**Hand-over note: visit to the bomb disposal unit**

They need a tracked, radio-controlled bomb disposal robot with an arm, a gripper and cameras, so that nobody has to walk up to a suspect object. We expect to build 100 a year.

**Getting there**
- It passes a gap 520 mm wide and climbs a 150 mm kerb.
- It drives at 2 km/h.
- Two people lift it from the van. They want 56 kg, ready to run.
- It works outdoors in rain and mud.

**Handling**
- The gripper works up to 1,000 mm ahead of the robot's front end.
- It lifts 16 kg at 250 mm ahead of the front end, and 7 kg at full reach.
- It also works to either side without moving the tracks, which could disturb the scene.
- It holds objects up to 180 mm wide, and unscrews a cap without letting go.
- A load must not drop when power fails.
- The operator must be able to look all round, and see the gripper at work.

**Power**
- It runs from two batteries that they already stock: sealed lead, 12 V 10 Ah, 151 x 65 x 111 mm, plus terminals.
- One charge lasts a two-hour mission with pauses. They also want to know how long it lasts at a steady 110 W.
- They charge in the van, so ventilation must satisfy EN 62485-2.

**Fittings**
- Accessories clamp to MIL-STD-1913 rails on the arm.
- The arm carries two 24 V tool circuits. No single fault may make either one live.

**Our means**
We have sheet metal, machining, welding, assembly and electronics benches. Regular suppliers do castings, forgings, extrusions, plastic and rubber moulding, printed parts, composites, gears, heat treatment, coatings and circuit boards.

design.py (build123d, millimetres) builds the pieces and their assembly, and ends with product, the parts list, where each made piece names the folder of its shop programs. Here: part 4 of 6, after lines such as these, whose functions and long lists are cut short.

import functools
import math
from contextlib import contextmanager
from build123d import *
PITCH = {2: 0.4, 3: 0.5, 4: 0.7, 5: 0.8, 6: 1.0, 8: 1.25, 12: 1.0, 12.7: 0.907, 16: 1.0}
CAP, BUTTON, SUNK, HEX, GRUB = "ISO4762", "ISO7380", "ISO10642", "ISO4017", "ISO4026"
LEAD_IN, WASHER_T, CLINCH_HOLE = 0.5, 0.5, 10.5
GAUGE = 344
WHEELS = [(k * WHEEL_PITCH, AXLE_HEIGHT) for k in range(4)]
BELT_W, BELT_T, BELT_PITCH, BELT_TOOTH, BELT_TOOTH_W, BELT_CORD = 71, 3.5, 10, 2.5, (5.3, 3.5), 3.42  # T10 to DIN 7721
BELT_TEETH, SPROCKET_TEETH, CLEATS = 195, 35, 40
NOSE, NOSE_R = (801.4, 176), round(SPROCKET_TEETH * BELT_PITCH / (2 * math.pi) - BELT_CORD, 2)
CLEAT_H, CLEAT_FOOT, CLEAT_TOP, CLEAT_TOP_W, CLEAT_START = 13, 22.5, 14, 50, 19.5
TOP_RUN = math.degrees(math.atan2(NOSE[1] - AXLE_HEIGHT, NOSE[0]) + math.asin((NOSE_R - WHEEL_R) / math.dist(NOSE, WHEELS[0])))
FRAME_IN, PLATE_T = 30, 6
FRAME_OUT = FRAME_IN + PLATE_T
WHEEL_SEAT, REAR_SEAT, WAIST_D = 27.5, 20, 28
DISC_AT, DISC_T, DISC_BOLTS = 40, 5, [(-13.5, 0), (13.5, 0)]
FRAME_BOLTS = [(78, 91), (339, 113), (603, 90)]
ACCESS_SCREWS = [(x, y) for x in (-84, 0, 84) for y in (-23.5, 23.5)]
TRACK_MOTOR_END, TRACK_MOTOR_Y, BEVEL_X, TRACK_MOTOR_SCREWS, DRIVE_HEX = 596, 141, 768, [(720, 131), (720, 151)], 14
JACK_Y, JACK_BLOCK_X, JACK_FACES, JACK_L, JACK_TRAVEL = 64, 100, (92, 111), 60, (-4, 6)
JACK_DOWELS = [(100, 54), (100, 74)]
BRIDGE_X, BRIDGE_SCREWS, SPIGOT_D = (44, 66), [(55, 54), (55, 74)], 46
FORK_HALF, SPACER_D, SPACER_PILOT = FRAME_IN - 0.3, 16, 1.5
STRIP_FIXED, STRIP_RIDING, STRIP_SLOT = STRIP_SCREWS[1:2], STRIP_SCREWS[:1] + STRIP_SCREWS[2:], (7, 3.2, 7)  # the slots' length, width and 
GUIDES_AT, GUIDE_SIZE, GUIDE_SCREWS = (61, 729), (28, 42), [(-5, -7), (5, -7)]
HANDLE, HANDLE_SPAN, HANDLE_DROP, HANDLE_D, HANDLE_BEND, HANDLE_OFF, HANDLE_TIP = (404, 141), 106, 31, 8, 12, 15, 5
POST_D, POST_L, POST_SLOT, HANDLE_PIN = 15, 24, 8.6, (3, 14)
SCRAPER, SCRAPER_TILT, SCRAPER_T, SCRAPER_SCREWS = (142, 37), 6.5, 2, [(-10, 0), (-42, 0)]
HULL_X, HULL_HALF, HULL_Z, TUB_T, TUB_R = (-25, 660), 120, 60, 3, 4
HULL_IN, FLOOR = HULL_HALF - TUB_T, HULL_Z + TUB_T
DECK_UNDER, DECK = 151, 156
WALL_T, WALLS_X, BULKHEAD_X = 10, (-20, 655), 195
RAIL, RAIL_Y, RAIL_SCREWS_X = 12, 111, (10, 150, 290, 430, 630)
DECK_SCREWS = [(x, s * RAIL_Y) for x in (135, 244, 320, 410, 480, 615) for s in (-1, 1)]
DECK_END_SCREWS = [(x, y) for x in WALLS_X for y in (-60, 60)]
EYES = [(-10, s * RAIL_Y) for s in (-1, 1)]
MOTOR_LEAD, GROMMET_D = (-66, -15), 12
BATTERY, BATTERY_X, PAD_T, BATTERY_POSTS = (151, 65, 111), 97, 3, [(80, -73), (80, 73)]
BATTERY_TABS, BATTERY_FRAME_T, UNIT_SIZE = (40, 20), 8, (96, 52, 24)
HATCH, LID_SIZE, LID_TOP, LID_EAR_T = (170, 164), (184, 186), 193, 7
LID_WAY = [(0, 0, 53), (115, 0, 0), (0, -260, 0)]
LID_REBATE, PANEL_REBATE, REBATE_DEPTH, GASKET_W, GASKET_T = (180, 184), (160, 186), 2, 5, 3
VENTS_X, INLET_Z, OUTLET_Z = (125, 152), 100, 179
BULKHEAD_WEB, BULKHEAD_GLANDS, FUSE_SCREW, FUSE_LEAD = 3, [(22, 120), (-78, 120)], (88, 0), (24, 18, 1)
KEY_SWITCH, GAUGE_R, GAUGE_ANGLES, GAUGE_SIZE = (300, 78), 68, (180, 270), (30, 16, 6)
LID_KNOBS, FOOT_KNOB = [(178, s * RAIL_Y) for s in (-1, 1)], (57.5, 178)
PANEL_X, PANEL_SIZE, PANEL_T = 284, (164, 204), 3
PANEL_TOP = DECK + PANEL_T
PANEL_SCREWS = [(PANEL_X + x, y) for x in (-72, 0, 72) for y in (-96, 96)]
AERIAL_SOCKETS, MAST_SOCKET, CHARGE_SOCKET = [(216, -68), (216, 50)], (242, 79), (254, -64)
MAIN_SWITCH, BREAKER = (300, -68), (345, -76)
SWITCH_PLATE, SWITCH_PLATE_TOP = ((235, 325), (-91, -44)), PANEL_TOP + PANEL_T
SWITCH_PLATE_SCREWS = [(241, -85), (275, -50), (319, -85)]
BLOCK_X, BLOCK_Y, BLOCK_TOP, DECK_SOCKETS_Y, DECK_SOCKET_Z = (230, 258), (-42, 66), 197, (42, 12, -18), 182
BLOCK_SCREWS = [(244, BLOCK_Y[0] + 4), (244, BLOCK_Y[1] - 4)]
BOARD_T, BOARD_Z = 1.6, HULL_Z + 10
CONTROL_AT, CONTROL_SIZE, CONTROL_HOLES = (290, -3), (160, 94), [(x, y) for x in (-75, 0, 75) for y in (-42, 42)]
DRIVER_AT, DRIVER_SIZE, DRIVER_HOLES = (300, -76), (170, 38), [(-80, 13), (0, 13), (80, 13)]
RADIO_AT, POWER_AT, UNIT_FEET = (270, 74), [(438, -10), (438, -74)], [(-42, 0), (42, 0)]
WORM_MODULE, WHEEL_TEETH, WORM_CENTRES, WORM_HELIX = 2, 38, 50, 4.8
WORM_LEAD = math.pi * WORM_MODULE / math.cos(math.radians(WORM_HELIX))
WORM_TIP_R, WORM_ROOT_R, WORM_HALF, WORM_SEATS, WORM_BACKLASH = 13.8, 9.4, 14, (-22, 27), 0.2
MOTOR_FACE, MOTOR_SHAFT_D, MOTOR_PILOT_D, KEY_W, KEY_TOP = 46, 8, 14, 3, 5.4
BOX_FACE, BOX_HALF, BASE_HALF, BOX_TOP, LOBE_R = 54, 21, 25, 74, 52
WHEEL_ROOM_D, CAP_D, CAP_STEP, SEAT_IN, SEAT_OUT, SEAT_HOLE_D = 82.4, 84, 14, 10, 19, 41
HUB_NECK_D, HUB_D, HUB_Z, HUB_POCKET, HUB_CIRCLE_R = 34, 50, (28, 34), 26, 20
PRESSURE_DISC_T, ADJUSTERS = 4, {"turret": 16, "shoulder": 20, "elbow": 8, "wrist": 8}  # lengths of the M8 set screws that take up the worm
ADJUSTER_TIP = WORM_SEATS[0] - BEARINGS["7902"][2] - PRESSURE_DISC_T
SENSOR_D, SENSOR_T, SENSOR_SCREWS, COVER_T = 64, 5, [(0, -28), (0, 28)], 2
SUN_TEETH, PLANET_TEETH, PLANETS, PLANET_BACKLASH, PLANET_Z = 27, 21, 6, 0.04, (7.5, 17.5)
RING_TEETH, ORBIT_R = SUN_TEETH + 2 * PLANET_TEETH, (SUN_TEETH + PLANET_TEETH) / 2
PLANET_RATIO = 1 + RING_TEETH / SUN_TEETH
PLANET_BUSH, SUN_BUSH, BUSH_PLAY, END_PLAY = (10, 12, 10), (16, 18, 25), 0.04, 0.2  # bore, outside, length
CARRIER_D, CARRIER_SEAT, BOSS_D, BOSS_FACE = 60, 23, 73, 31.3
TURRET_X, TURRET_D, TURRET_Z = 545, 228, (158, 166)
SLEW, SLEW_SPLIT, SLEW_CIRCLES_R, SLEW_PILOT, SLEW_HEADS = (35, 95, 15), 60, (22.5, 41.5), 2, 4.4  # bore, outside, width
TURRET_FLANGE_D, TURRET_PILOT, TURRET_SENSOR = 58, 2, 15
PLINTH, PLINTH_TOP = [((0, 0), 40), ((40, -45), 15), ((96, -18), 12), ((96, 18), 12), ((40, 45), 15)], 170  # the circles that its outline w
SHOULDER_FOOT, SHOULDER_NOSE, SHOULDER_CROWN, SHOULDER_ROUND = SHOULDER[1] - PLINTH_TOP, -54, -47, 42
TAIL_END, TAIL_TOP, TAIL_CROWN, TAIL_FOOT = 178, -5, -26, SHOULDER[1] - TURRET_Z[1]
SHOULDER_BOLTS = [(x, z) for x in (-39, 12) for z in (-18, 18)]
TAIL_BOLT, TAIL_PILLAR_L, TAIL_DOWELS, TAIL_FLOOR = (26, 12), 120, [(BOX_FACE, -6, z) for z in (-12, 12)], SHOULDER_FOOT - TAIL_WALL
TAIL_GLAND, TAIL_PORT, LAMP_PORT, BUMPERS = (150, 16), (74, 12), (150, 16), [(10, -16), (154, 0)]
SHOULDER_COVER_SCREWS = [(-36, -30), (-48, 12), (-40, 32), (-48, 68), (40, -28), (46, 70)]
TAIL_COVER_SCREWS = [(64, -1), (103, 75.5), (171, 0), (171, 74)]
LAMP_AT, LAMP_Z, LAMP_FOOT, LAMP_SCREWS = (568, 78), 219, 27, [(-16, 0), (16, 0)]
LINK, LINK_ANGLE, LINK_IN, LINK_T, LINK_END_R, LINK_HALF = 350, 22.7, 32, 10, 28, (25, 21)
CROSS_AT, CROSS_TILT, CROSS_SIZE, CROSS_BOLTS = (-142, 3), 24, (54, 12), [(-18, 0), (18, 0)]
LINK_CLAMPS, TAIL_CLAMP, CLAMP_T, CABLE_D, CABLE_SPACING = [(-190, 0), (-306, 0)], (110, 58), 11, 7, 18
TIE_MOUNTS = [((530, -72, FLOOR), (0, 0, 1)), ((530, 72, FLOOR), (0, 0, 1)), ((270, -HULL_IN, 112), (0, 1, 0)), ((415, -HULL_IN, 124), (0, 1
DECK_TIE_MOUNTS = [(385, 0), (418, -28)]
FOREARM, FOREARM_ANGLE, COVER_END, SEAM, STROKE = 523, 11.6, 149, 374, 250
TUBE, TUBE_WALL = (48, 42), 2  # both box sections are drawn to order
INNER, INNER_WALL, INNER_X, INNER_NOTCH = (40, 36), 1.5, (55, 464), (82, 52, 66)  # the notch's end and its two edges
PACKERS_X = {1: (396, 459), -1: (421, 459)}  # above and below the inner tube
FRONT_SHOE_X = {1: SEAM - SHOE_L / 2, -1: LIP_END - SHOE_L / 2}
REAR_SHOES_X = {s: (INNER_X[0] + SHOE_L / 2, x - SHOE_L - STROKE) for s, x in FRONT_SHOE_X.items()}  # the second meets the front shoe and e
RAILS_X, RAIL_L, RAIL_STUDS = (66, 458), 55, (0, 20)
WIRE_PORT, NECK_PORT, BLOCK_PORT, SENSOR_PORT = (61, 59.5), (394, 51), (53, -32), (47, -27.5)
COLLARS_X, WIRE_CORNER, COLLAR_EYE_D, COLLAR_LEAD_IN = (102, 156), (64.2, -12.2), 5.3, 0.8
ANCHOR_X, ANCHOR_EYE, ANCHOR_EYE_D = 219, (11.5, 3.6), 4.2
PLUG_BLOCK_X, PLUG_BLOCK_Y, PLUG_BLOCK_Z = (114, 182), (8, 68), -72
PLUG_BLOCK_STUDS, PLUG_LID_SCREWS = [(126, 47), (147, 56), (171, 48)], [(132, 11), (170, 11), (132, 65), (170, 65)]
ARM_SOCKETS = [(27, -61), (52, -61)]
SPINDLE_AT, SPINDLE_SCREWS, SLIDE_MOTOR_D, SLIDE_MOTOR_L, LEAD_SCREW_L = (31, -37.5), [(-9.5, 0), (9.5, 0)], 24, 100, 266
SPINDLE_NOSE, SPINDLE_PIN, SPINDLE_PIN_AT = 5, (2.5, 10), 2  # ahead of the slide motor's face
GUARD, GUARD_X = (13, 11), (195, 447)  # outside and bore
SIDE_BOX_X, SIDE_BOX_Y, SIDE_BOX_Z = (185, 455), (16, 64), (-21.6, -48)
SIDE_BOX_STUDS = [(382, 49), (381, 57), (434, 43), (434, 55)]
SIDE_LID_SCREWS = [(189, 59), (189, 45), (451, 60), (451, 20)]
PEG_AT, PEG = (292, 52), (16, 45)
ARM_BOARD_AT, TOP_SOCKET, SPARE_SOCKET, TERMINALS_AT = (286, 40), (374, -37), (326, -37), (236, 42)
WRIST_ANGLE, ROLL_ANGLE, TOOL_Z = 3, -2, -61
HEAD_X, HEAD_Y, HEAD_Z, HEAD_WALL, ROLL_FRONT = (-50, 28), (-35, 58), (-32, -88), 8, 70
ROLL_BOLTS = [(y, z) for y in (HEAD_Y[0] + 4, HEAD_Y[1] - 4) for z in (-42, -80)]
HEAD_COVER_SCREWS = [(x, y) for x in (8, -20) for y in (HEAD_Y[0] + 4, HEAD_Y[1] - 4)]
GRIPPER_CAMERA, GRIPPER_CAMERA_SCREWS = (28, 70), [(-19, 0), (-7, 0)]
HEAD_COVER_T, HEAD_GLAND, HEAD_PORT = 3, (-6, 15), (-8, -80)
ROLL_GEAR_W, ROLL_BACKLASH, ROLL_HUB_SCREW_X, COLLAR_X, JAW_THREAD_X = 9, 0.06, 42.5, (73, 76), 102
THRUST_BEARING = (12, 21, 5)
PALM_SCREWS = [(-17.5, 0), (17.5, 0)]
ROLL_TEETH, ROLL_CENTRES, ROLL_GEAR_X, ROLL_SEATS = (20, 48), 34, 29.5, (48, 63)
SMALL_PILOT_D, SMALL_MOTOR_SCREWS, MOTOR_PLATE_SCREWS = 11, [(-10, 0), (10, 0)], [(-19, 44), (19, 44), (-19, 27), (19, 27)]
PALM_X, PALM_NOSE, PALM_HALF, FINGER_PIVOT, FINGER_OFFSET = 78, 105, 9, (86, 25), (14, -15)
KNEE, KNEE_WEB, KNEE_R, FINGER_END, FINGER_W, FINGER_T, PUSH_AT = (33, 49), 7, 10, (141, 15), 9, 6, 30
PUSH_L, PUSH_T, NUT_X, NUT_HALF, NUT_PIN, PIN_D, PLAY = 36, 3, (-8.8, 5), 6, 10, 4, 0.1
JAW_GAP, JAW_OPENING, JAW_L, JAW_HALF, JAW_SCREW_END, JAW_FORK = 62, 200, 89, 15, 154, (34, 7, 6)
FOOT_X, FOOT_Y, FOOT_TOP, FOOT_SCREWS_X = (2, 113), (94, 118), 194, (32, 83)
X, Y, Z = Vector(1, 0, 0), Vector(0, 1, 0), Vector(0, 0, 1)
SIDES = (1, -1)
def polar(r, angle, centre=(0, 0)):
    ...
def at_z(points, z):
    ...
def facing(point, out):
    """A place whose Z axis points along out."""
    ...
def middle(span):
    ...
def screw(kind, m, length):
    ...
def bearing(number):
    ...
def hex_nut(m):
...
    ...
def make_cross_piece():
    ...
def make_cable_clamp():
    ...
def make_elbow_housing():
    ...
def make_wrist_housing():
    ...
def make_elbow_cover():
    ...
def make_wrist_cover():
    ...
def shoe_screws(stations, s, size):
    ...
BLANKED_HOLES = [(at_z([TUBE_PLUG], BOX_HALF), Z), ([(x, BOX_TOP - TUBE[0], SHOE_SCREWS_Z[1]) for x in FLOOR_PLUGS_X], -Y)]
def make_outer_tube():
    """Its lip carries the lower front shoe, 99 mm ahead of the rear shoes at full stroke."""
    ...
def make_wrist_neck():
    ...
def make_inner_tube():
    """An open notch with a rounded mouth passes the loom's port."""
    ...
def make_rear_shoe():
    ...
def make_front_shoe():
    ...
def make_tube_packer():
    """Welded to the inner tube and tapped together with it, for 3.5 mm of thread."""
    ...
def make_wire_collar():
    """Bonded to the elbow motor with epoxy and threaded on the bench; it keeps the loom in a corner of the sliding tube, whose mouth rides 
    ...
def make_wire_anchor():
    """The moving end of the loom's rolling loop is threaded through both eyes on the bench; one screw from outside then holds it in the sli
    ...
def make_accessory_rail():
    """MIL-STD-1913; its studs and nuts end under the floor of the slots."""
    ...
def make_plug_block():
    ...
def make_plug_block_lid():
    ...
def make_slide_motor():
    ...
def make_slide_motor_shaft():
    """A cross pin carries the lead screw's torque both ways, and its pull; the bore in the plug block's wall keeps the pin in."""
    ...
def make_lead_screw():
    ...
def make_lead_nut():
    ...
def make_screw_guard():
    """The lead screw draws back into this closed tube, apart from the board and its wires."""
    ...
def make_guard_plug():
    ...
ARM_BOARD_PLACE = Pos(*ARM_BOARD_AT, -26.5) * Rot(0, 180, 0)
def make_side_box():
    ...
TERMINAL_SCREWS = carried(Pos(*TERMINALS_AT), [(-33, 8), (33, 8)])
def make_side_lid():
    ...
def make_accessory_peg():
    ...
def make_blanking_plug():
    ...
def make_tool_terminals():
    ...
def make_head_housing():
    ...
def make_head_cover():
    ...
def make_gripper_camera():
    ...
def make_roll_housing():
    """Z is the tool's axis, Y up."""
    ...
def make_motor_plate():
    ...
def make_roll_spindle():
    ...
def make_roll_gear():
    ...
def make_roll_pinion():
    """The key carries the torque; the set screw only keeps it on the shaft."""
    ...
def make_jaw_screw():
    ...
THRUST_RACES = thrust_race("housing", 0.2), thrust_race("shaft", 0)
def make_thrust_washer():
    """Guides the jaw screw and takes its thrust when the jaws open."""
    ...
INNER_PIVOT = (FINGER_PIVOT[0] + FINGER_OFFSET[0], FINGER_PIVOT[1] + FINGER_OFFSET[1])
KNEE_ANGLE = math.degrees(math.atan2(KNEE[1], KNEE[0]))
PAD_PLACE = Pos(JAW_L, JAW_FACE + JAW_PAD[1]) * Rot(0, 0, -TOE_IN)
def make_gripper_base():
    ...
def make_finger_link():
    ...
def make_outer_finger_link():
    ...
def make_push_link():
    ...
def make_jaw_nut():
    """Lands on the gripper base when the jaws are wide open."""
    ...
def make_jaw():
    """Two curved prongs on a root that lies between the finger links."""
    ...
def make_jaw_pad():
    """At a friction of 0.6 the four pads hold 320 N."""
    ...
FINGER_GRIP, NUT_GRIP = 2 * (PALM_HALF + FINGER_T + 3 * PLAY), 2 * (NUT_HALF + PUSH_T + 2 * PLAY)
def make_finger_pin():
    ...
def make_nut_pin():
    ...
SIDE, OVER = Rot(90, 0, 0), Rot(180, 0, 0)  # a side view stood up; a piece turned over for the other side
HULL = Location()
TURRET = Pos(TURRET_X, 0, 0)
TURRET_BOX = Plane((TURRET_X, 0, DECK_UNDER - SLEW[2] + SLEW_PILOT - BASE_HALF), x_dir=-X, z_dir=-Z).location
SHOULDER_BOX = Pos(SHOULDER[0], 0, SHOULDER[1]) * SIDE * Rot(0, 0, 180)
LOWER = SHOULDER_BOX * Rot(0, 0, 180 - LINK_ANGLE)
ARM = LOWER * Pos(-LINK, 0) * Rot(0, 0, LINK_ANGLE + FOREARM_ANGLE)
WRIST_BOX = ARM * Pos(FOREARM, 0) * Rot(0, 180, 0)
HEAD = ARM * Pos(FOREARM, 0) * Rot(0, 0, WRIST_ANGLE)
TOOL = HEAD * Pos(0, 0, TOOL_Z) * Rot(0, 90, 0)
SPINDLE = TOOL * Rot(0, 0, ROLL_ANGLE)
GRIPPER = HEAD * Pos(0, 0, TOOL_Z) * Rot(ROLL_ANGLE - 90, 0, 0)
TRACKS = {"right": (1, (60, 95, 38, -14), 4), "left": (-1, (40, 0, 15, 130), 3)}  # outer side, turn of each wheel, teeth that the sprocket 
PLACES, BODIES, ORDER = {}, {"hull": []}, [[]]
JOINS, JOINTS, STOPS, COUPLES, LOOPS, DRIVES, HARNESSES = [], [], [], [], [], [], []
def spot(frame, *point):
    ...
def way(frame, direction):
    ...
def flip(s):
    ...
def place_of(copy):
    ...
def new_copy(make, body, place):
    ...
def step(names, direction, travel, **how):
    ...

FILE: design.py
def put(make, body, place, direction=Z, travel=60, **how):
    """One copy, which comes in along a direction of its own frame."""
    name = new_copy(make, body, place)
    step([name], way(place, direction), travel, **how)
    return name


def put_unit(parts, bodies, place, direction=Z, travel=60, turn=HULL):
    """The fixed and the moving part of a bought unit."""
    names = [new_copy(parts[0], bodies[0], place), new_copy(parts[1], bodies[1], place * turn)]
    step(names, way(place, direction), travel)
    return names


def fit(make, body, frame, points, out, travel=30):
    names = [new_copy(make, body, frame * facing(p, out)) for p in points]
    step(names, way(frame, out), travel)
    return names


def fasten(kind, m, length, body, frame, points, out, room=4):
    return fit(screw(kind, m, length), body, frame, points, out, length + room)


@contextmanager
def group(name, direction, travel):
    ORDER.append([])
    yield
    steps = ORDER.pop()
    first = not ORDER[-1]
    ORDER[-1] += [{"group": name, "steps": steps}, {"put": ["@" + name], **({} if first else {"from": direction, "travel": travel})}]


def join(a, b, how="press"):
    JOINS.append([a, b, how])


def press_in(make, seat, body, frame, points, out):
    for name in fit(make, body, frame, points, out):
        join(name, seat)


def line_hole(d, wall, body, frame, at, out):
    fit(bush(d, wall), body, frame, [at], out)


def build_gland(d, body, frame, at, out, wall=3):
    fit(gland(d), body, frame, [at], out)
    fit(make_gland_nut, body, frame, [Vector(at) - out * wall], -out, 50)


def hinge(name, on, moves, frame, axis=Z, **more):
    JOINTS.append({"name": name, "type": "hinge", "on": on, "moves": moves, "at": frame.position, "axis": way(frame, axis), **more})


def drive(joint, by, rated, peak, speed, **more):
    DRIVES.append({"joint": joint, "by": by, "rated": rated, "peak": peak, "speed": speed, **more})


def build_hull():
    tub = put(make_hull_tub, "hull", HULL)
    for post in fit(make_board_standoff, "hull", HULL, at_z(BOARD_POSTS, HULL_Z), Z):
        join(post, tub)
    for s in SIDES:
        press_in(make_clinch_nut, tub, "hull", HULL, [(x, s * HULL_IN, z) for x, z in FRAME_BOLTS], Y * -s)
    for x in WALLS_X:
        put(make_end_wall, "hull", Pos(x, 0, 0), travel=100)
    fit(make_vent, "hull", HULL, [(x, -HULL_HALF, INLET_Z) for x in VENTS_X], -Y)
    put(make_bulkhead, "hull", Pos(BULKHEAD_X, 0, 0), travel=100)
    fasten(BUTTON, 4, 12, "hull", HULL, at_z(TUB_FLOOR_SCREWS, HULL_Z), -Z)
    for s in SIDES:
        put(make_deck_rail, "hull", Pos(0, s * RAIL_Y, DECK_UNDER))
        fasten(BUTTON, 4, 12, "hull", HULL, [(x, s * HULL_HALF, z) for x, z in TUB_SIDE_SCREWS], Y * s)
        build_gland(7, "hull", HULL, (HULL_LEAD[0], s * HULL_IN, HULL_LEAD[1]), Y * -s)  # only its lock nut stands between tub and track frame
    for at, out in TIE_MOUNTS:
        join(put(make_tie_mount, "hull", facing(at, out), travel=100), tub, "glue")
    put(make_control_board, "hull", Pos(*CONTROL_AT, BOARD_Z), travel=100)
    put(make_driver_board, "hull", Pos(*DRIVER_AT, BOARD_Z), travel=100)
    fasten(BUTTON, 3, 6, "hull", HULL, at_z(BOARD_POSTS, BOARD_Z + BOARD_T), Z)
    for at in BULKHEAD_GLANDS:
        build_gland(6, "hull", HULL, (BULKHEAD_X + WALL_T / 2, *at), X, BULKHEAD_WEB)
    put(make_radio, "hull", Pos(*RADIO_AT, FLOOR), travel=100)
    fit(make_power_driver, "hull", HULL, at_z(POWER_AT, FLOOR), Z, 100)
    put(make_battery_pad, "hull", Pos(0, 0, FLOOR), travel=100)
    put(make_battery_frame, "hull", Pos(0, 0, FLOOR), travel=100)
    fit(make_battery_post, "hull", HULL, at_z(BATTERY_POSTS, FLOOR + BATTERY_FRAME_T), Z, 100)
    fasten(BUTTON, 4, 20, "hull", HULL, at_z(BATTERY_POSTS, HULL_Z), -Z)
    fasten(BUTTON, 4, 12, "hull", HULL, at_z(UNIT_SCREWS, HULL_Z), -Z)


def build_side_plate(side, frame, s, bodies, places):
    with group(f"{side} track plate {s:+}", way(frame, Z * s), 60):
        plate = put(make_side_plate_right if s > 0 else make_side_plate_left, "hull", frame)
        rings = []
        for body, place in zip(bodies[1:], places[1:]):
            outer, inner = put_unit(bearing("6808"), ("hull", body), place * flip(s) * Pos(0, 0, WHEEL_SEAT), -Z)
            join(outer, plate)
            rings.append(inner)
        if s == TRACKS[side][0]:
            face = frame * Pos(*HANDLE) * Rot(0, 90 - 90 * s, 0) * Pos(0, 0, FRAME_OUT)
            name = f"{side} handle"
            with group(name, way(face, Z), 30):
                handle = put(make_handle, name, face * Pos(0, 0, HANDLE_OFF))
                for k in SIDES:
                    post = put(make_handle_post, "hull", face * Pos(k * HANDLE_SPAN / 2, 0), Y)
                    press_in(dowel(*HANDLE_PIN), post, "hull", place_of(post), [(-k * HANDLE_PIN[1] / 2, 0, HANDLE_OFF)], X * k)
            hinge(name, "hull", name, face * Pos(0, 0, HANDLE_OFF), -X, range=[0, 90], holds_by="hand")
            STOPS.extend({"joint": name, "at": angle, "between": [handle, post]} for angle in (0, 90))
            fasten(SUNK, 5, 12, "hull", frame, at_z(HANDLE_POSTS, s * FRAME_IN), Z * -s)
    return rings


def build_track(side):
    outer, turns, teeth = TRACKS[side]
    frame = Pos(0, -outer * GAUGE / 2, 0) * SIDE
    bodies = [f"{side} wheel {k + 1}" for k in range(4)] + [f"{side} sprocket"]
    places = [frame * Pos(*p) * Rot(0, 0, a) for p, a in zip(WHEELS + [NOSE], (*turns, 90 + TOP_RUN - teeth * 360 / SPROCKET_TEETH))]
    with group(f"{side} track", way(frame, Z * outer), 60):
        first = build_side_plate(side, frame, -1, bodies, places)
        with group(f"{side} tensioner", way(frame, Z), 90):
            wheels = [put(make_rear_wheel, bodies[0], places[0])]
            for s in SIDES:
                with group(f"{side} tension arm {s:+}", way(frame, Z * s), 40):
                    arm = put(make_tension_arm, "hull", frame * Pos(*WHEELS[0]) * flip(s))
                    rings = put_unit(bearing("6808"), ("hull", bodies[0]), places[0] * flip(s) * Pos(0, 0, REAR_SEAT), -Z)
                join(rings[0], arm)
                join(rings[1], wheels[0])
                if s > 0:
                    put(make_tension_bridge, "hull", frame, -Z)
                fasten(SUNK, 4, 20, "hull", frame, at_z(BRIDGE_SCREWS, s * FORK_HALF), Z * s)
            anchor = put(make_tension_block, "hull", frame, X)
            for s in SIDES:
                press_in(dowel(3, 12), anchor, "hull", frame, at_z(JACK_DOWELS, s * (FRAME_OUT - 12)), Z * s)
            fit(hex_nut(8), "hull", frame, [(JACK_FACES[1], JACK_Y, 0)], X)
            fasten(HEX, 8, JACK_L, "hull", frame, [(BRIDGE_X[1] + JACK_L, JACK_Y, 0)], X)
        wheels += [put(make_road_wheel, body, place, travel=90) for body, place in zip(bodies[1:4], places[1:4])]
        sprockets = [put(make_sprocket, bodies[4], places[4] * OVER, -Z, 90)]
        put(make_drive_shaft, bodies[4], places[4], travel=90)
        motor = put_unit((make_track_motor, make_track_motor_output), ("hull", bodies[4]), frame, travel=90, turn=frame.inverse() * places[4])
        sprockets.append(put(make_sprocket, bodies[4], places[4]))
        put(make_slide_strip, "hull", frame * TOP_LINE, travel=90)
        fit(make_frame_spacer, "hull", frame, at_z(FRAME_BOLTS, -FRAME_IN - SPACER_PILOT), Z, 90)
        second = build_side_plate(side, frame, 1, bodies, places)
        for rings, sprocket in zip((first, second), sprockets):
            for inner, journal in zip(rings, wheels[1:] + [sprocket]):
                join(inner, journal)
        with group(f"{side} belt", way(frame, Z * -outer), 90):
            belt = put(make_track, "hull", frame)
            for station in belt_stations(CLEATS, CLEAT_START):
                join(put(make_cleat, "hull", frame * station * Pos(BELT_TOOTH + BELT_T - BELT_CORD, 0) * Rot(0, 90, 0), travel=20), belt, "glue")
        for s in SIDES:
            out, face = Z * s, s * FRAME_OUT
            fasten(SUNK, 5, 16, "hull", frame, at_z(TRACK_MOTOR_SCREWS + [(JACK_BLOCK_X, JACK_Y)], face), out)
            fasten(SUNK, 3, 16, "hull", frame * TOP_LINE, at_z(STRIP_FIXED, face), out)
            fasten(SUNK, 3, 12, "hull", frame * TOP_LINE, at_z(STRIP_RIDING, face), out)
            cover = frame * ACCESS_PLACE * flip(s) * Pos(0, 0, FRAME_OUT)
            plate = frame * ACCESS_PLACE * Pos(0, 0, min(face, face + s * COVER_T))
            put(make_access_cover if s == outer else make_inner_access_cover, "hull", plate, out)
            fasten(BUTTON, 3, 6, "hull", cover, at_z(ACCESS_SCREWS, COVER_T), Z)
            if s != outer:
                fit(grommet(COVER_T), "hull", frame * ACCESS_PLACE, at_z([MOTOR_LEAD], face), out)
            for x in GUIDES_AT:
                guide = frame * TOP_LINE * Pos(x, 0, face) * Rot(0, 90 - 90 * s, 0)
                put(make_belt_guide, "hull", guide)
                fasten(SUNK, 3, 12, "hull", guide, at_z(GUIDE_SCREWS, 6), Z)
            for body, place in zip(bodies, places):
                seat = place * flip(s) * Pos(0, 0, DISC_AT)
                put(make_nose_disc if body == bodies[4] else make_wheel_disc, body, seat)
                fasten(HEX, 6, 16, body, seat, at_z(DISC_BOLTS, DISC_T), Z)
        scraper = frame * SCRAPER_PLACE * flip(outer) * Pos(0, 0, FRAME_OUT)
        put(make_scraper, "hull", scraper)
        fasten(BUTTON, 3, 6, "hull", scraper, at_z(SCRAPER_SCREWS, SCRAPER_T), Z)
        fit(make_hull_spacer, "hull", frame, at_z(FRAME_BOLTS, -outer * FRAME_OUT), Z * -outer, 40)
    fasten(HEX, 8, 100, "hull", frame, at_z(FRAME_BOLTS, outer * FRAME_OUT), Z * outer)
    hinge(f"{side} track", "hull", bodies[4], places[4], -Z)
    for k, wheel_copy in enumerate(wheels):
        hinge(bodies[k], "hull", bodies[k], places[k], -Z)
        COUPLES.append({"follows": bodies[k], "drive": f"{side} track", "between": [wheel_copy, sprockets[k % 2]], "belt": belt})
    drive(f"{side} track", motor, 17, 25, 575, brake=True)  # 2.01 km/h and 305 N a track; the peak is the driver's limit of 15.4 A


def worm_axis(box):
    return box * facing((0, WORM_CENTRES, 0), X)


def build_worm_bearing(name, box, fixed):
    """The pressure disc and the worm's far bearing, a slip fit, go in before the wheel."""
    put(make_pressure_disc, fixed, worm_axis(box) * Pos(0, 0, ADJUSTER_TIP), travel=460)
    return put_unit(bearing("7902"), (fixed, f"{name} worm"), worm_axis(box) * Pos(0, 0, WORM_SEATS[0] - 7), travel=460)[1]


def build_worm(name, box, fixed, far, angle, motor, collars=()):
    """The worm takes its near bearing under the bench press and is screwed into its wheel, which stands at angle; the motor's flange slides over that bearing."""
    rotor, axis = f"{name} worm", worm_axis(box)
    spin = Rot(0, 0, 180 + WHEEL_TEETH * (angle - 90))
    with group(rotor, way(box, X), 410):
        worm = put(make_worm, rotor, axis * spin)
        near = put_unit(bearing("7902"), (fixed, rotor), axis * Pos(0, 0, WORM_SEATS[1]))[1]
    ORDER[-1][-1] = {"put": ["@" + rotor], "path": [way(box, X * 8 * WORM_LEAD), way(box, X * 410)], "lead": WORM_LEAD, "at": axis.position}
    with group(f"{name} cartridge", way(box, X), 420):
        flange = put(make_motor_flange, fixed, axis)
        by = put_unit(motor, (fixed, rotor), axis * Pos(0, 0, MOTOR_FACE) * OVER, -Z, turn=spin.inverse())
        fasten(CAP, 3, 12, fixed, axis, at_z(MOTOR_SCREWS, MOTOR_FACE - 7), -Z)
        for x in collars:
            join(put(make_wire_collar, fixed, box * Pos(x, WORM_CENTRES) * Rot(0, 90, 0), travel=80), by[0], "glue")
    join(near, worm)
    join(far, worm, "glue")
    for out, face in FLANGE_SCREWS[name]:
        fasten(*((SUNK, 5, 16) if face > BOX_HALF else (BUTTON, 5, 12)), fixed, box, [FLANGE_MIDDLE + out * face], out)
    fasten(GRUB, 8, ADJUSTERS[name], fixed, box, [(ADJUSTER_TIP - ADJUSTERS[name], WORM_CENTRES, 0)], -X)
    hinge(rotor, fixed, rotor, axis)
    return by, worm


def build_cap(make, fixed, output, place):
    cap = put(make, fixed, place)
    outer, inner = put_unit(bearing("6906"), (fixed, output), place * Pos(0, 0, SEAT_IN), -Z)
    join(outer, cap)
    return inner


def build_sensor(fixed, output, face, screw_l=10):
    rotor = put_unit((make_angle_sensor, make_angle_sensor_rotor), (fixed, output), face)[1]
    fasten(SUNK, 3, screw_l, fixed, face, at_z(SENSOR_SCREWS, SENSOR_T), Z)
    return rotor


def build_end_screw(body, face):
    put(make_shaft_washer, body, face)
    fasten(BUTTON, 8, 16, body, face, [(0, 0, 3)], Z)


def build_hub(place, output, tight_on):
    """Pressed in while an anvil can still stand under its bearing's inner ring."""
    hub = put(make_joint_hub, output, place)
    for other in tight_on:
        join(other, hub)
    return hub

def build_link_gearing(name, box, housing, fixed, angle, motor, cap, cover, collars=(), sensor=False):
    """Worm, sun, planets and ring of a joint whose carrier is part of the lower link, which stands at angle."""
    def stage(turn):
        return box * Rot(0, 0, turn) * OVER
    far, sun_body, sun_angle = build_worm_bearing(name, box, fixed), f"{name} sun", angle * PLANET_RATIO
    outer, inner = put_unit(bearing("6810"), (fixed, "link"), stage(0) * Pos(0, 0, CARRIER_SEAT), -Z)
    annulus = put(make_ring_gear, fixed, stage(0), -Z)
    carrier = put(make_planet_carrier, "link", stage(angle), -Z, 70)
    join(outer, housing)
    join(annulus, housing, "glue")
    join(inner, carrier)
    for k in range(PLANETS):
        body, orbit = f"{name} planet {k + 1}", angle + 360 * k / PLANETS
        place = stage(orbit) * Pos(ORBIT_R, 0) * Rot(0, 0, orbit * RING_TEETH / PLANET_TEETH)
        with group(body, way(box, Z), 60):
            planet = put(make_planet_gear, body, place)
            join(put(plain_bush(*PLANET_BUSH), body, place * Pos(0, 0, PLANET_Z[0])), planet)
        hinge(body, "link", body, place * Pos(0, 0, middle(PLANET_Z)))
        COUPLES.append({"follows": body, "drive": name, "ratio": -RING_TEETH / PLANET_TEETH, "between": [planet, annulus]})
    with group(sun_body, way(box, Z), 60):
        sun = put(make_sun_gear, sun_body, stage(sun_angle))
        join(put(plain_bush(*SUN_BUSH), sun_body, stage(sun_angle) * Pos(0, 0, PLANET_Z[1] - 1 - SUN_BUSH[2])), sun)
        wheel = put(make_short_worm_wheel, sun_body, box * Rot(0, 0, sun_angle))
        join(wheel, sun)
    hinge(sun_body, "link", sun_body, stage(0))
    COUPLES.append({"follows": sun_body, "drive": body, "ratio": -PLANET_TEETH / SUN_TEETH, "between": [sun, planet]})
    by, worm = build_worm(name, box, fixed, far, sun_angle, motor, collars)
    right = box * Rot(0, 0, angle)
    with group(f"{name} cap", way(box, Z), 30):
        on_hub = [build_cap(cap, fixed, "link", box)]
        if sensor:
            on_hub.append(build_sensor(fixed, "link", box * Pos(0, 0, BOX_HALF), 8))
        else:
            put(cover[0], fixed, cover[1])  # without a sensor's wide hole, the cover is caught behind the hub's flange
        hub = build_hub(right, "link", on_hub)
    join(carrier, hub)
    build_end_screw("link", right * Pos(0, 0, HUB_POCKET))
    if sensor:
        put(cover[0], fixed, cover[1])
    fasten_cover(fixed, *cover[1:])
    press_in(dowel(5, 10), hub, "link", right, at_z(HUB_DOWELS, HUB_Z[0]), Z)
    press_in(dowel(5, 10), carrier, "link", stage(angle), at_z(CARRIER_DOWELS, HUB_Z[0]), Z)
    return by, [worm, wheel], WHEEL_TEETH * PLANET_RATIO


def fasten_cover(body, place, screws, short=()):
    fasten(BUTTON, 3, 6, body, place, at_z(screws, COVER_T), Z)
    if short:
        fasten(CAP, 2, 4, body, place, at_z(short, COVER_T), Z)


def build_cover(make, body, place, screws):
    put(make, body, place)
    fasten_cover(body, place, screws)


def worm_joint(name, on, moves, box, axis, limits, gearing, *rating, braked=False, **more):
    """Ratings count 72% for a gearhead of three stages and 81% for one of two, 44% for the worm and 92% for the planets. Peaks are held by current limits that keep each worm wheel within its 80 N m."""
    by, mesh, ratio = gearing
    hinge(name, on, moves, box, axis, range=limits, **more)
    COUPLES.append({"follows": f"{name} worm", "drive": name, "ratio": -ratio, "between": mesh})
    drive(name, by, *rating, brake=braked)


def build_deck():
    slew = TURRET * Pos(0, 0, DECK_UNDER - SLEW[2])
    with group("deck", Z, 120):
        deck = put(make_deck, "hull", HULL)
        gauges = [put(make_moment_sensor, "hull", TURRET * Rot(0, 0, a) * Pos(GAUGE_R, 0, DECK_UNDER) * OVER) for a in GAUGE_ANGLES]
        for other in gauges + fit(make_tie_mount, "hull", HULL, at_z(DECK_TIE_MOUNTS, DECK_UNDER), -Z):
            join(other, deck, "glue")
        put_unit((make_slewing_outer, make_slewing_inner), ("hull", "turret"), slew, -Z)
        fasten(SUNK, 4, 12, "hull", TURRET, at_z(SLEW_OUTER_SCREWS, DECK), Z)
        with group("arm base", Z, 70):
            put(make_turret_plate, "turret", TURRET)
            shaft = put(make_turret_shaft, "turret", TURRET_BOX)
            fasten(SUNK, 5, 16, "turret", TURRET, at_z(TURRET_PLATE_SCREWS, PLINTH_TOP), Z)
            with group("shoulder", Z, 60):
                housing = put(make_shoulder_housing, "turret", SHOULDER_BOX)
                cover = make_shoulder_cover, SHOULDER_BOX * Pos(0, 0, BASE_HALF), SHOULDER_COVER_SCREWS + [CAP_SCREW]
                shoulder = build_link_gearing("shoulder", SHOULDER_BOX, housing, "turret", -LINK_ANGLE, SHOULDER_MOTOR, make_shoulder_cap, cover, sensor=True)
                press_in(dowel(3, 12), housing, "turret", SHOULDER_BOX * Pos(-6, 0), TAIL_DOWELS, X)
            fasten(SUNK, 6, 25, "turret", TURRET, at_z(on_turret(SHOULDER_BOLTS), TURRET_Z[0]), -Z)
            fit(make_tail_standoff, "turret", SHOULDER_BOX, [(BOX_FACE, *TAIL_BOLT)], X)
            with group("motor box", way(SHOULDER_BOX, X), 130):
                put(make_motor_box, "turret", SHOULDER_BOX)
                build_gland(7, "turret", SHOULDER_BOX, (*TAIL_GLAND, -BASE_HALF), -Z)
            fasten(BUTTON, 5, 12, "turret", SHOULDER_BOX, [(TAIL_END, *TAIL_BOLT)], X)
            fit(make_bumper, "turret", SHOULDER_BOX, [(x, y, z) for (x, z), y in zip(BUMPERS, (SHOULDER_CROWN, TAIL_TOP))], -Y)
            build_cover(make_motor_box_lid, "turret", SHOULDER_BOX * Pos(0, 0, BASE_HALF), TAIL_COVER_SCREWS)
            line_hole(8, 3, "turret", SHOULDER_BOX, (*TAIL_PORT, -BASE_HALF), -Z)
            line_hole(6, COVER_T, "turret", SHOULDER_BOX, (*LAMP_PORT, BASE_HALF + COVER_T), Z)
            fit(make_lamp_bracket, "turret", HULL, [(LAMP_AT[0], s * LAMP_AT[1], TURRET_Z[1]) for s in SIDES], Z)
            fasten(SUNK, 4, 14, "turret", TURRET, at_z(LAMP_FEET, TURRET_Z[0]), -Z)
        fasten(CAP, 4, 16, "turret", slew, at_z(SLEW_INNER_SCREWS, SLEW_HEADS), -Z)
        with group("turret gearbox", -Z, 60):
            put(make_turret_housing, "hull", TURRET_BOX)
            far = build_worm_bearing("turret", TURRET_BOX, "hull")
            join(build_sensor("hull", "turret", TURRET_BOX * OVER * Pos(0, 0, TURRET_SENSOR)), shaft)
        fasten(CAP, 4, 16, "hull", TURRET_BOX, at_z(TURRET_BOLTS, -SEAT_IN - 4), Z, 40)
        wheel = put(make_worm_wheel, "turret", TURRET_BOX)
        join(wheel, shaft)
        build_end_screw("turret", TURRET_BOX * Pos(0, 0, SEAT_IN))
        motor, worm = build_worm("turret", TURRET_BOX, "hull", far, 0, TURRET_MOTOR)
        build_cover(make_turret_cover, "hull", TURRET_BOX * Pos(0, 0, BOX_HALF), TURRET_COVER_SCREWS)
    fasten(SUNK, 4, 12, "hull", HULL, at_z(DECK_SCREWS + DECK_END_SCREWS, DECK), Z)
    fit(make_eye_bolt, "hull", HULL, at_z(EYES, DECK), Z)
    worm_joint("turret", "hull", "turret", TURRET_BOX, -Z, [-90, 90], (motor, [worm, wheel], WHEEL_TEETH), 58, 80, 12)
    # The controller lets the shoulder pass 145 only with the turret within 10 of straight ahead: the link then lies between the tracks' noses.
    worm_joint("shoulder", "turret", "link", SHOULDER_BOX, -Z, [-10, 160], shoulder, 215, 260, 10, braked=True)


def build_electrics():
    for s in SIDES:
        put(make_battery, "hull", Pos(BATTERY_X, s * (BATTERY[1] / 2 + PLAY), FLOOR + PAD_T), travel=120)
    bar = FLOOR + PAD_T + BATTERY[2]
    put(make_battery_bar, "hull", Pos(0, 0, bar))
    fasten(BUTTON, 4, 12, "hull", HULL, at_z(BATTERY_POSTS, bar + 5), Z)
    put(make_battery_fuse, "hull", Pos(*FUSE_SCREW, bar + 5))
    fasten(BUTTON, 3, 6, "hull", HULL, at_z([FUSE_SCREW], bar + 7), Z)
    put(make_panel_gasket, "hull", Pos(PANEL_X, 0, DECK - REBATE_DEPTH))
    with group("connector panel", Z, 60):
        put(make_connector_panel, "hull", HULL)
        put(make_socket_block, "hull", HULL)
        fasten(BUTTON, 3, 10, "hull", HULL, at_z(BLOCK_SCREWS, DECK), -Z)
        fit(make_arm_socket, "hull", HULL, [(BLOCK_X[1], y, DECK_SOCKET_Z) for y in DECK_SOCKETS_Y], X)
        put(make_switch_plate, "hull", HULL, -Y)
        fasten(BUTTON, 3, 6, "hull", HULL, at_z(SWITCH_PLATE_SCREWS, DECK), -Z)
        for make, points, face in ((make_aerial_socket, AERIAL_SOCKETS, PANEL_TOP), (make_small_socket, [MAST_SOCKET], PANEL_TOP), (make_breaker, [BREAKER], PANEL_TOP),
                                   (make_key_switch, [KEY_SWITCH], PANEL_TOP), (make_capped_socket, [CHARGE_SOCKET], SWITCH_PLATE_TOP), (make_main_switch, [MAIN_SWITCH], SWITCH_PLATE_TOP)):
            fit(make, "hull", HULL, at_z(points, face), Z)
    fasten(BUTTON, 3, 8, "hull", HULL, at_z(PANEL_SCREWS, PANEL_TOP), Z)
    fit(make_arm_plug, "hull", HULL, [(BLOCK_X[1], y, DECK_SOCKET_Z) for y in DECK_SOCKETS_Y], X, 14)
    put(make_lid_gasket, "hull", Pos(BATTERY_X, 0, DECK - REBATE_DEPTH))


def close_lid():
    """With the rack in place, the lid comes in from the right, over the plugs, and down."""
    with group("battery lid", Z, 50):
        put(make_battery_lid, "hull", HULL)
        fit(make_vent, "hull", HULL, [(x, LID_SIZE[1] / 2, OUTLET_Z) for x in VENTS_X], Y)
    ORDER[-1][-1] = {"put": ["@battery lid"], "path": LID_WAY}
    for x, y in LID_KNOBS:
        ORDER[-1].append({"put": [new_copy(knob(20, 26), "hull", Pos(x, y, DECK + LID_EAR_T))], "path": [(0, 0, 24), (0, y, 0)]})
    for s in SIDES:
        fit(knob(30, 2), "hull", HULL, [(FOOT_KNOB[0], s * FOOT_Y[1], FOOT_KNOB[1])], Y * s, 40)


def finger_turn(gap):
    """How far the finger links swing from shut to open the jaws by gap."""
    return math.degrees(math.asin((FINGER_END[1] + gap / 2) / math.hypot(*FINGER_END)) - math.atan2(FINGER_END[1], FINGER_END[0]))


def nut_travel(gap):
    x, y = polar(PUSH_AT, KNEE_ANGLE + finger_turn(gap), INNER_PIVOT)
    return x + math.sqrt(PUSH_L ** 2 - (y - NUT_PIN) ** 2)


def build_pin(make, grip, body, place):
    put(make, body, place * Pos(0, 0, grip / 2), travel=35)
    put(make_pin_clip, body, place * Pos(0, 0, -grip / 2 - 0.62), -X, 7)


def build_gripper():
    turn, nut_x = finger_turn(JAW_GAP), nut_travel(JAW_GAP)
    push_pin = polar(PUSH_AT, KNEE_ANGLE + turn, INNER_PIVOT)
    put(make_gripper_base, "gripper", GRIPPER, X, 90)
    fasten(CAP, 5, 12, "gripper", SPINDLE, at_z(PALM_SCREWS, PALM_X + 6), Z)
    nut = put(make_jaw_nut, "jaw nut", GRIPPER * Pos(nut_x, 0), X, 30)
    for side, s in (("left", 1), ("right", -1)):
        hand = GRIPPER * flip(s)
        outer, inner, push, jaw = (f"{side} {n}" for n in ("outer finger", "inner finger", "push link", "jaw"))
        links = {outer: hand * Pos(*FINGER_PIVOT) * Rot(0, 0, turn), inner: hand * Pos(*INNER_PIVOT) * Rot(0, 0, turn)}
        pusher = hand * Pos(nut_x, NUT_PIN) * Rot(0, 0, math.degrees(math.atan2(push_pin[1] - NUT_PIN, push_pin[0] - nut_x)))
        tip = links[outer] * Pos(*FINGER_END) * Rot(0, 0, -turn)
        for k in SIDES:
            put(make_push_link, push, pusher * Pos(0, 0, k * (NUT_HALF + PLAY + PUSH_T / 2)), Z * k, 30)
            for body, place in links.items():
                put(make_finger_link if body == inner else make_outer_finger_link, body, place * Pos(0, 0, k * (PALM_HALF + 2 * PLAY + FINGER_T / 2)), Z * k, 30)
            if k > 0:
                with group(jaw, way(tip, -Z), 40):
                    prongs = put(make_jaw, jaw, tip)
                    for pad in fit(make_jaw_pad, jaw, tip * PAD_PLACE, [(0, 0, j * middle((JAW_FORK[1], JAW_HALF))) for j in SIDES], -Y):
                        join(pad, prongs, "glue")
        pins = [("gripper", hand * Pos(*FINGER_PIVOT)), ("gripper", hand * Pos(*INNER_PIVOT)), (inner, hand * Pos(*push_pin)), (jaw, tip), (jaw, tip * Pos(*FINGER_OFFSET))]
        for body, place in pins:
            build_pin(make_finger_pin, FINGER_GRIP, body, place * flip(s))
        build_pin(make_nut_pin, NUT_GRIP, "jaw nut", hand * Pos(nut_x, NUT_PIN) * flip(s))
        for body, place in links.items():
            hinge(body, "gripper", body, place)
        hinge(jaw, outer, jaw, tip)
        hinge(push, "jaw nut", push, pusher)
        LOOPS.append({"between": [push, inner], "at": spot(hand, *push_pin), "axis": way(hand, Z)})
        LOOPS.append({"between": [inner, jaw], "at": spot(tip, *FINGER_OFFSET), "axis": way(hand, Z)})
    return nut


def build_head():
    pinion_place = TOOL * Pos(0, ROLL_CENTRES)
    pinion_turn = Rot(0, 0, 180 / ROLL_TEETH[0] - ROLL_ANGLE * ROLL_TEETH[1] / ROLL_TEETH[0])
    put(make_head_housing, "head", HEAD, -Z)
    line_hole(6, HEAD_WALL, "head", HEAD, (HEAD_PORT[0], HEAD_Y[1], HEAD_PORT[1]), Y)
    fasten(SUNK, 5, 10, "head", HEAD, at_z(HUB_SCREWS, HEAD_Z[0] - 6), -Z)
    with group("roll unit", way(TOOL, Z), 90):
        housing = put(make_roll_housing, "head", TOOL)
        front = put_unit(bearing("6805"), ("head", "gripper"), TOOL * Pos(0, 0, ROLL_SEATS[1]))
        spindle = put(make_roll_spindle, "gripper", SPINDLE)
        rear = put_unit(bearing("6805"), ("head", "gripper"), TOOL * Pos(0, 0, ROLL_SEATS[0]), -Z)  # by a sleeve that bears on both rings
        for outer, inner in (front, rear):
            join(outer, housing)
            join(inner, spindle)
        gear = put(make_roll_gear, "gripper", SPINDLE, -Z)
        for s in SIDES:
            fit(screw(GRUB, 4, 8), "gripper", SPINDLE, [(s * 17.5, 0, ROLL_HUB_SCREW_X)], X * s)
        put_unit(THRUST_RACES, ("gripper", "jaw screw"), SPINDLE * Pos(0, 0, COLLAR_X[0] - THRUST_BEARING[2]), turn=Pos(0, 0, THRUST_BEARING[2] / 2))
        jaw_screw = put(make_jaw_screw, "jaw screw", SPINDLE)
        put(make_thrust_washer, "gripper", SPINDLE * Pos(0, 0, COLLAR_X[1] + PLAY), travel=90)
        nut = build_gripper()
        with group("head motors", way(TOOL, -Z), 40):
            put(make_motor_plate, "head", TOOL * Pos(0, 0, HEAD_X[1]))
            jaw_motor = put_unit(JAW_MOTOR, ("head", "jaw screw"), TOOL * Pos(0, 0, HEAD_X[1] - 4), -Z, turn=Rot(0, 0, ROLL_ANGLE))
            roll_motor = put_unit(ROLL_MOTOR, ("head", "roll pinion"), pinion_place * Pos(0, 0, HEAD_X[1] - 4), -Z, turn=pinion_turn)
            for place in (TOOL, pinion_place):
                fasten(SUNK, 3, 10, "head", place, at_z(SMALL_MOTOR_SCREWS, HEAD_X[1]), Z)
            pinion = put(make_roll_pinion, "roll pinion", pinion_place * pinion_turn)
            fasten(GRUB, 4, 5, "roll pinion", pinion_place * pinion_turn, [(-MOTOR_SHAFT_D / 2 - 5, 0, ROLL_HUB_SCREW_X)], -X)
        fasten(CAP, 3, 10, "head", TOOL, at_z(MOTOR_PLATE_SCREWS, HEAD_X[1] - 4), -Z)
    fasten(CAP, 4, 40, "head", HEAD, [(ROLL_FRONT - 10, y, z) for y, z in ROLL_BOLTS], X)
    cover = HEAD * Pos(0, 0, HEAD_Z[1] - HEAD_COVER_T)
    with group("head cover", way(HEAD, -Z), 60):
        put(make_head_cover, "head", cover)
        build_gland(5, "head", cover, (*HEAD_GLAND, 0), -Z)
        put(make_gripper_camera, "head", cover * Pos(*GRIPPER_CAMERA, HEAD_COVER_T))
        fasten(BUTTON, 3, 8, "head", cover * Pos(*GRIPPER_CAMERA), at_z(GRIPPER_CAMERA_SCREWS, 0), -Z)
    fasten(BUTTON, 3, 8, "head", cover, at_z(HEAD_COVER_SCREWS, 0), -Z)
    per_degree, shut, wide = -PITCH[8] / 360, nut_travel(0) - nut_travel(JAW_GAP), nut_travel(JAW_OPENING) - nut_travel(JAW_GAP)
    hinge("gripper roll", "head", "gripper", TOOL * Pos(0, 0, middle(ROLL_SEATS)))
    hinge("roll pinion", "head", "roll pinion", pinion_place * Pos(0, 0, HEAD_X[1]))
    hinge("jaws", "gripper", "jaw screw", TOOL * Pos(0, 0, COLLAR_X[0]), range=[math.ceil(shut / per_degree), round(wide / per_degree)])
    hinge("jaw nut", "gripper", "jaw nut", TOOL * Pos(0, 0, nut_travel(JAW_GAP)), type="slide", range=[wide, shut])
    COUPLES.append({"follows": "roll pinion", "drive": "gripper roll", "ratio": -ROLL_TEETH[1] / ROLL_TEETH[0], "between": [pinion, gear]})
    COUPLES.append({"follows": "jaw nut", "drive": "jaws", "ratio": per_degree, "between": [nut, jaw_screw]})
    drive("gripper roll", roll_motor, 10, 15, 45)
    drive("jaws", jaw_motor, 1.45, 1.5, 880, **{"with": "gripper roll"})  # 2 kN at the self-locking nut: 270 N of grip, at 20 mm/s


def shoe_place(x, s):
    return ARM * facing((x, WORM_CENTRES + s * INNER[0] / 2, 0), Y * s)


def rail_place(k):
    return ARM * facing((RAILS_X[k], BOX_TOP, 0), Y) * Rot(0, 0, 180 * k)


def build_tube(make, housing, body, direction, rail, side_studs):
    """Studs are clinched in from inside; the tube is then TIG welded to its housing, with a chill plug in the bore, and dressed flush."""
    with group(f"{body} tube", way(ARM, direction), 60):
        tube = put(make, body, ARM)
        for place in [rail * Pos(x, 0) for x in RAIL_STUDS] + [ARM * facing(p, -Z) for p in at_z(side_studs, -BOX_HALF)]:
            stud = new_copy(make_clinch_stud, body, place * Pos(0, 0, -TUBE_WALL))
            ORDER[-1].append({"put": [stud], "path": [way(place, -Z * 12), way(ARM, -direction * 130)]})
            join(stud, tube)
    join(tube, housing, "weld")


def build_rail(body, place):
    put(make_accessory_rail, body, place)
    fit(hex_nut(3), body, place, [(x, 0, 3) for x in RAIL_STUDS], Z)

def build_slide():
    with group("wrist and slide", way(ARM, X), 420):
        housing = put(make_wrist_housing, "slide", WRIST_BOX)
        build_tube(make_wrist_neck, housing, "slide", -X, rail_place(1), SIDE_BOX_STUDS)
        far = build_worm_bearing("wrist", WRIST_BOX, "slide")
        outer, inner = put_unit(bearing("6906"), ("slide", "head"), WRIST_BOX * Pos(0, 0, SEAT_IN), -Z)
        join(outer, housing)
        sensor = build_sensor("slide", "head", WRIST_BOX * Pos(0, 0, BOX_HALF))
        hub = build_hub(HEAD * OVER, "head", [inner, sensor])
        with group("wrist cap", way(WRIST_BOX, -Z), 60):
            near = build_cap(make_bearing_cap, "slide", "head", WRIST_BOX * OVER)
            shaft = put(make_wrist_shaft, "head", HEAD)
            wheel = put(make_worm_wheel, "head", WRIST_BOX * Rot(0, 0, -WRIST_ANGLE))
        for other in (near, wheel, hub):
            join(shaft, other)
        build_end_screw("head", HEAD * OVER * Pos(0, 0, HUB_POCKET))
        motor, worm = build_worm("wrist", WRIST_BOX, "slide", far, -WRIST_ANGLE, TURRET_MOTOR)
        cover = WRIST_BOX * Pos(0, 0, -BOX_HALF - COVER_T)
        put(make_wrist_cover, "slide", cover, -Z)
        fasten(BUTTON, 3, 6, "slide", cover, at_z(LOBE_SCREWS, 0), -Z)
        fasten(CAP, 2, 4, "slide", cover, at_z(WRIST_NECK_SCREWS, 0), -Z)
        with group("inner tube", way(ARM, -X), 110):
            tube = put(make_inner_tube, "slide", ARM)
            for place in (shoe_place(x, s) for s in SIDES for x in PACKERS_X[s]):
                join(put(make_tube_packer, "slide", place), tube, "weld")
            floor = ARM * facing((ANCHOR_X, WORM_CENTRES - INNER[0] / 2, 0), Y)
            put(make_wire_anchor, "slide", floor * Pos(0, 0, INNER_WALL), -X, 170)
            fasten(SUNK, 3, 8, "slide", floor, [(0, 0, 0)], -Z)
            for s in SIDES:
                for x in REAR_SHOES_X[s]:
                    put(make_rear_shoe, "slide", shoe_place(x, s))
                put(make_front_shoe, "forearm", shoe_place(FRONT_SHOE_X[s], s))
        for s in SIDES:
            fasten(BUTTON, 3, 6, "slide", ARM, shoe_screws(PACKERS_X[s], s, TUBE), Y * s)
        build_rail("slide", rail_place(1))
        put(make_side_box, "slide", ARM, -Z)
        line_hole(12, 8, "slide", ARM, (*NECK_PORT, SIDE_BOX_Z[0] - 2), -Z)
        line_hole(5, 3, "slide", ARM, (SIDE_BOX_X[1], *SENSOR_PORT), X)
        fit(hex_nut(3), "slide", ARM, at_z(SIDE_BOX_STUDS, SIDE_BOX_Z[0] - 2), -Z)
        put(make_forearm_board, "slide", ARM * ARM_BOARD_PLACE)
        fasten(BUTTON, 3, 6, "slide", ARM * ARM_BOARD_PLACE, at_z(DRIVER_HOLES, BOARD_T), Z)
        with group("lead nut", way(ARM, -X), 280):
            nut, = fit(make_lead_nut, "slide", ARM, [(SIDE_BOX_X[0], *SPINDLE_AT)], -X)
            guard, = fit(make_screw_guard, "slide", ARM, [(0, *SPINDLE_AT)], X)
            for other in (nut, *fit(make_guard_plug, "slide", ARM, [(GUARD_X[1], *SPINDLE_AT)], X)):
                join(guard, other, "glue")
        for make, (x, z) in ((make_small_socket, TOP_SOCKET), (make_capped_socket, SPARE_SOCKET)):
            fit(make, "slide", ARM, [(x, SIDE_BOX_Y[1], z)], Y)
    for s in SIDES:
        seats = shoe_screws([FRONT_SHOE_X[s]], s, TUBE)
        fit(make_washer, "forearm", ARM, seats, Y * s)  # keeps the screw's tip 0.4 under the shoe's face
        fasten(BUTTON, 3, 4, "forearm", ARM * Pos(0, s * WASHER_T), seats, Y * s)
    lid = ARM * Pos(0, 0, SIDE_BOX_Z[1] - COVER_T)
    with group("side lid", way(ARM, -Z), 40):
        put(make_side_lid, "slide", lid)
        put(make_tool_terminals, "slide", lid * Pos(*TERMINALS_AT) * Rot(0, 180, 0))
        fasten(BUTTON, 3, 5, "slide", lid, at_z(TERMINAL_SCREWS, COVER_T), Z)
        fit(make_accessory_peg, "slide", lid, at_z([PEG_AT], 0), -Z)
        fasten(BUTTON, 4, 12, "slide", lid, at_z([PEG_AT], COVER_T), Z)
    fasten(BUTTON, 3, 6, "slide", lid, at_z(SIDE_LID_SCREWS, 0), -Z)
    return (motor, [worm, wheel], WHEEL_TEETH), nut


def build_arm():
    put(make_link_bar_left, "link", LOWER, -Z, 20)
    fasten(CAP, 5, 10, "link", LOWER, at_z(HUB_SCREWS, 4 - LINK_IN - LINK_T), -Z)
    spindle = ARM * facing((PLUG_BLOCK_X[1] - 5, *SPINDLE_AT), X)
    with group("forearm", way(ARM, Z), 20):
        housing = put(make_elbow_housing, "forearm", ARM)
        build_tube(make_outer_tube, housing, "forearm", X, rail_place(0), PLUG_BLOCK_STUDS)
        cover = make_elbow_cover, ARM * Pos(0, 0, BOX_HALF), LOBE_SCREWS, NECK_SCREWS
        elbow = build_link_gearing("elbow", ARM, housing, "forearm", -LINK_ANGLE - FOREARM_ANGLE, ELBOW_MOTOR, make_bearing_cap, cover, COLLARS_X)
        build_rail("forearm", rail_place(0))
        for points, out in BLANKED_HOLES:
            press_in(make_blanking_plug, "Outer tube-1", "forearm", ARM, points, out)
        line_hole(10, TUBE_WALL, "forearm", ARM, (*WIRE_PORT, -BOX_HALF), -Z)
        with group("plug block", way(ARM, -Z), 40):
            put(make_plug_block, "forearm", ARM)
            line_hole(8, 6, "forearm", ARM, (PLUG_BLOCK_X[0], *BLOCK_PORT), -X)
            with group("slide drive", way(spindle, -Z), LEAD_SCREW_L + 70):
                slide_motor = put_unit((make_slide_motor, make_slide_motor_shaft), ("forearm", "lead screw"), spindle)
                lead_screw = put(make_lead_screw, "lead screw", spindle)
                pin, = fit(dowel(*SPINDLE_PIN), "lead screw", spindle, [(-SPINDLE_PIN[1] / 2, 0, SPINDLE_PIN_AT)], X)
                for other in (slide_motor[1], lead_screw):
                    join(pin, other)
            fasten(SUNK, 3, 10, "forearm", spindle, at_z(SPINDLE_SCREWS, 5), Z)
            fit(make_arm_socket, "forearm", ARM, [(PLUG_BLOCK_X[0], y, z) for y, z in ARM_SOCKETS], -X)
        fit(hex_nut(3), "forearm", ARM, at_z(PLUG_BLOCK_STUDS, -BOX_HALF - COVER_T), -Z, 50)
        wrist, nut = build_slide()
        lid = ARM * Pos(0, 0, PLUG_BLOCK_Z - COVER_T)
        put(make_plug_block_lid, "forearm", lid, -Z)
        fasten(BUTTON, 3, 6, "forearm", lid, at_z(PLUG_LID_SCREWS, 0), -Z)
        build_head()
    fasten(CAP, 5, 10, "link", LOWER * Pos(-LINK, 0), at_z(HUB_SCREWS, 4 - LINK_IN - LINK_T), -Z)
    put(make_cross_piece, "link", LOWER * CROSS_PLACE, travel=80)
    put(make_link_bar_right, "link", LOWER, travel=20)
    for x in (0, -LINK):
        fasten(CAP, 5, 10, "link", LOWER * Pos(x, 0), at_z(HUB_SCREWS, LINK_IN + LINK_T - 4), Z)
    for s in SIDES:
        fasten(HEX, 6, 20, "link", LOWER * CROSS_PLACE, at_z(CROSS_BOLTS, s * (LINK_IN + LINK_T)), Z * s)
    for body, frame, points in (("turret", SHOULDER_BOX * Pos(0, 0, -BASE_HALF), [TAIL_CLAMP]), ("link", LOWER * Pos(0, 0, -LINK_IN - LINK_T), LINK_CLAMPS)):
        fit(make_cable_clamp, body, frame, at_z(points, 0), -Z, 60)
        fasten(BUTTON, 4, 16, body, frame, at_z(points, -CLAMP_T), -Z)
    for s, make in zip(SIDES, (make_drive_camera, make_lamp)):
        lamp = Pos(LAMP_AT[0], s * LAMP_AT[1], LAMP_Z)
        put(make, "turret", lamp)
        fasten(CAP, 4, 8, "turret", lamp, [(0, s * 13, -LAMP_FOOT - 7)], Y * s)
    worm_joint("elbow", "link", "forearm", ARM, Z, [-24, 146], elbow, 168, 250, 10, braked=True, after={"shoulder": 50})  # the lower link rises first, or the forearm meets the rack
    hinge("slide", "forearm", "slide", ARM * Pos(SEAM, WORM_CENTRES), X, type="slide", range=[0, STROKE])
    STOPS.extend([{"joint": "slide", "at": 0, "between": ["Wrist neck-1", "Outer tube-1"]}, {"joint": "slide", "at": STROKE, "between": ["Rear shoe-2", "Front shoe-1"]}])
    hinge("lead screw", "forearm", "lead screw", spindle)
    COUPLES.append({"follows": "lead screw", "drive": "slide", "ratio": -180, "between": [lead_screw, nut], "unit": True})
    drive("slide", slide_motor, 480, 650, 20)  # at a friction of 0.25 the load chart asks 400 N at most; the encoder ends each stroke
    worm_joint("wrist", "slide", "head", WRIST_BOX, -Z, [-90 - WRIST_ANGLE, 90 - WRIST_ANGLE], wrist, 58, 80, 12)
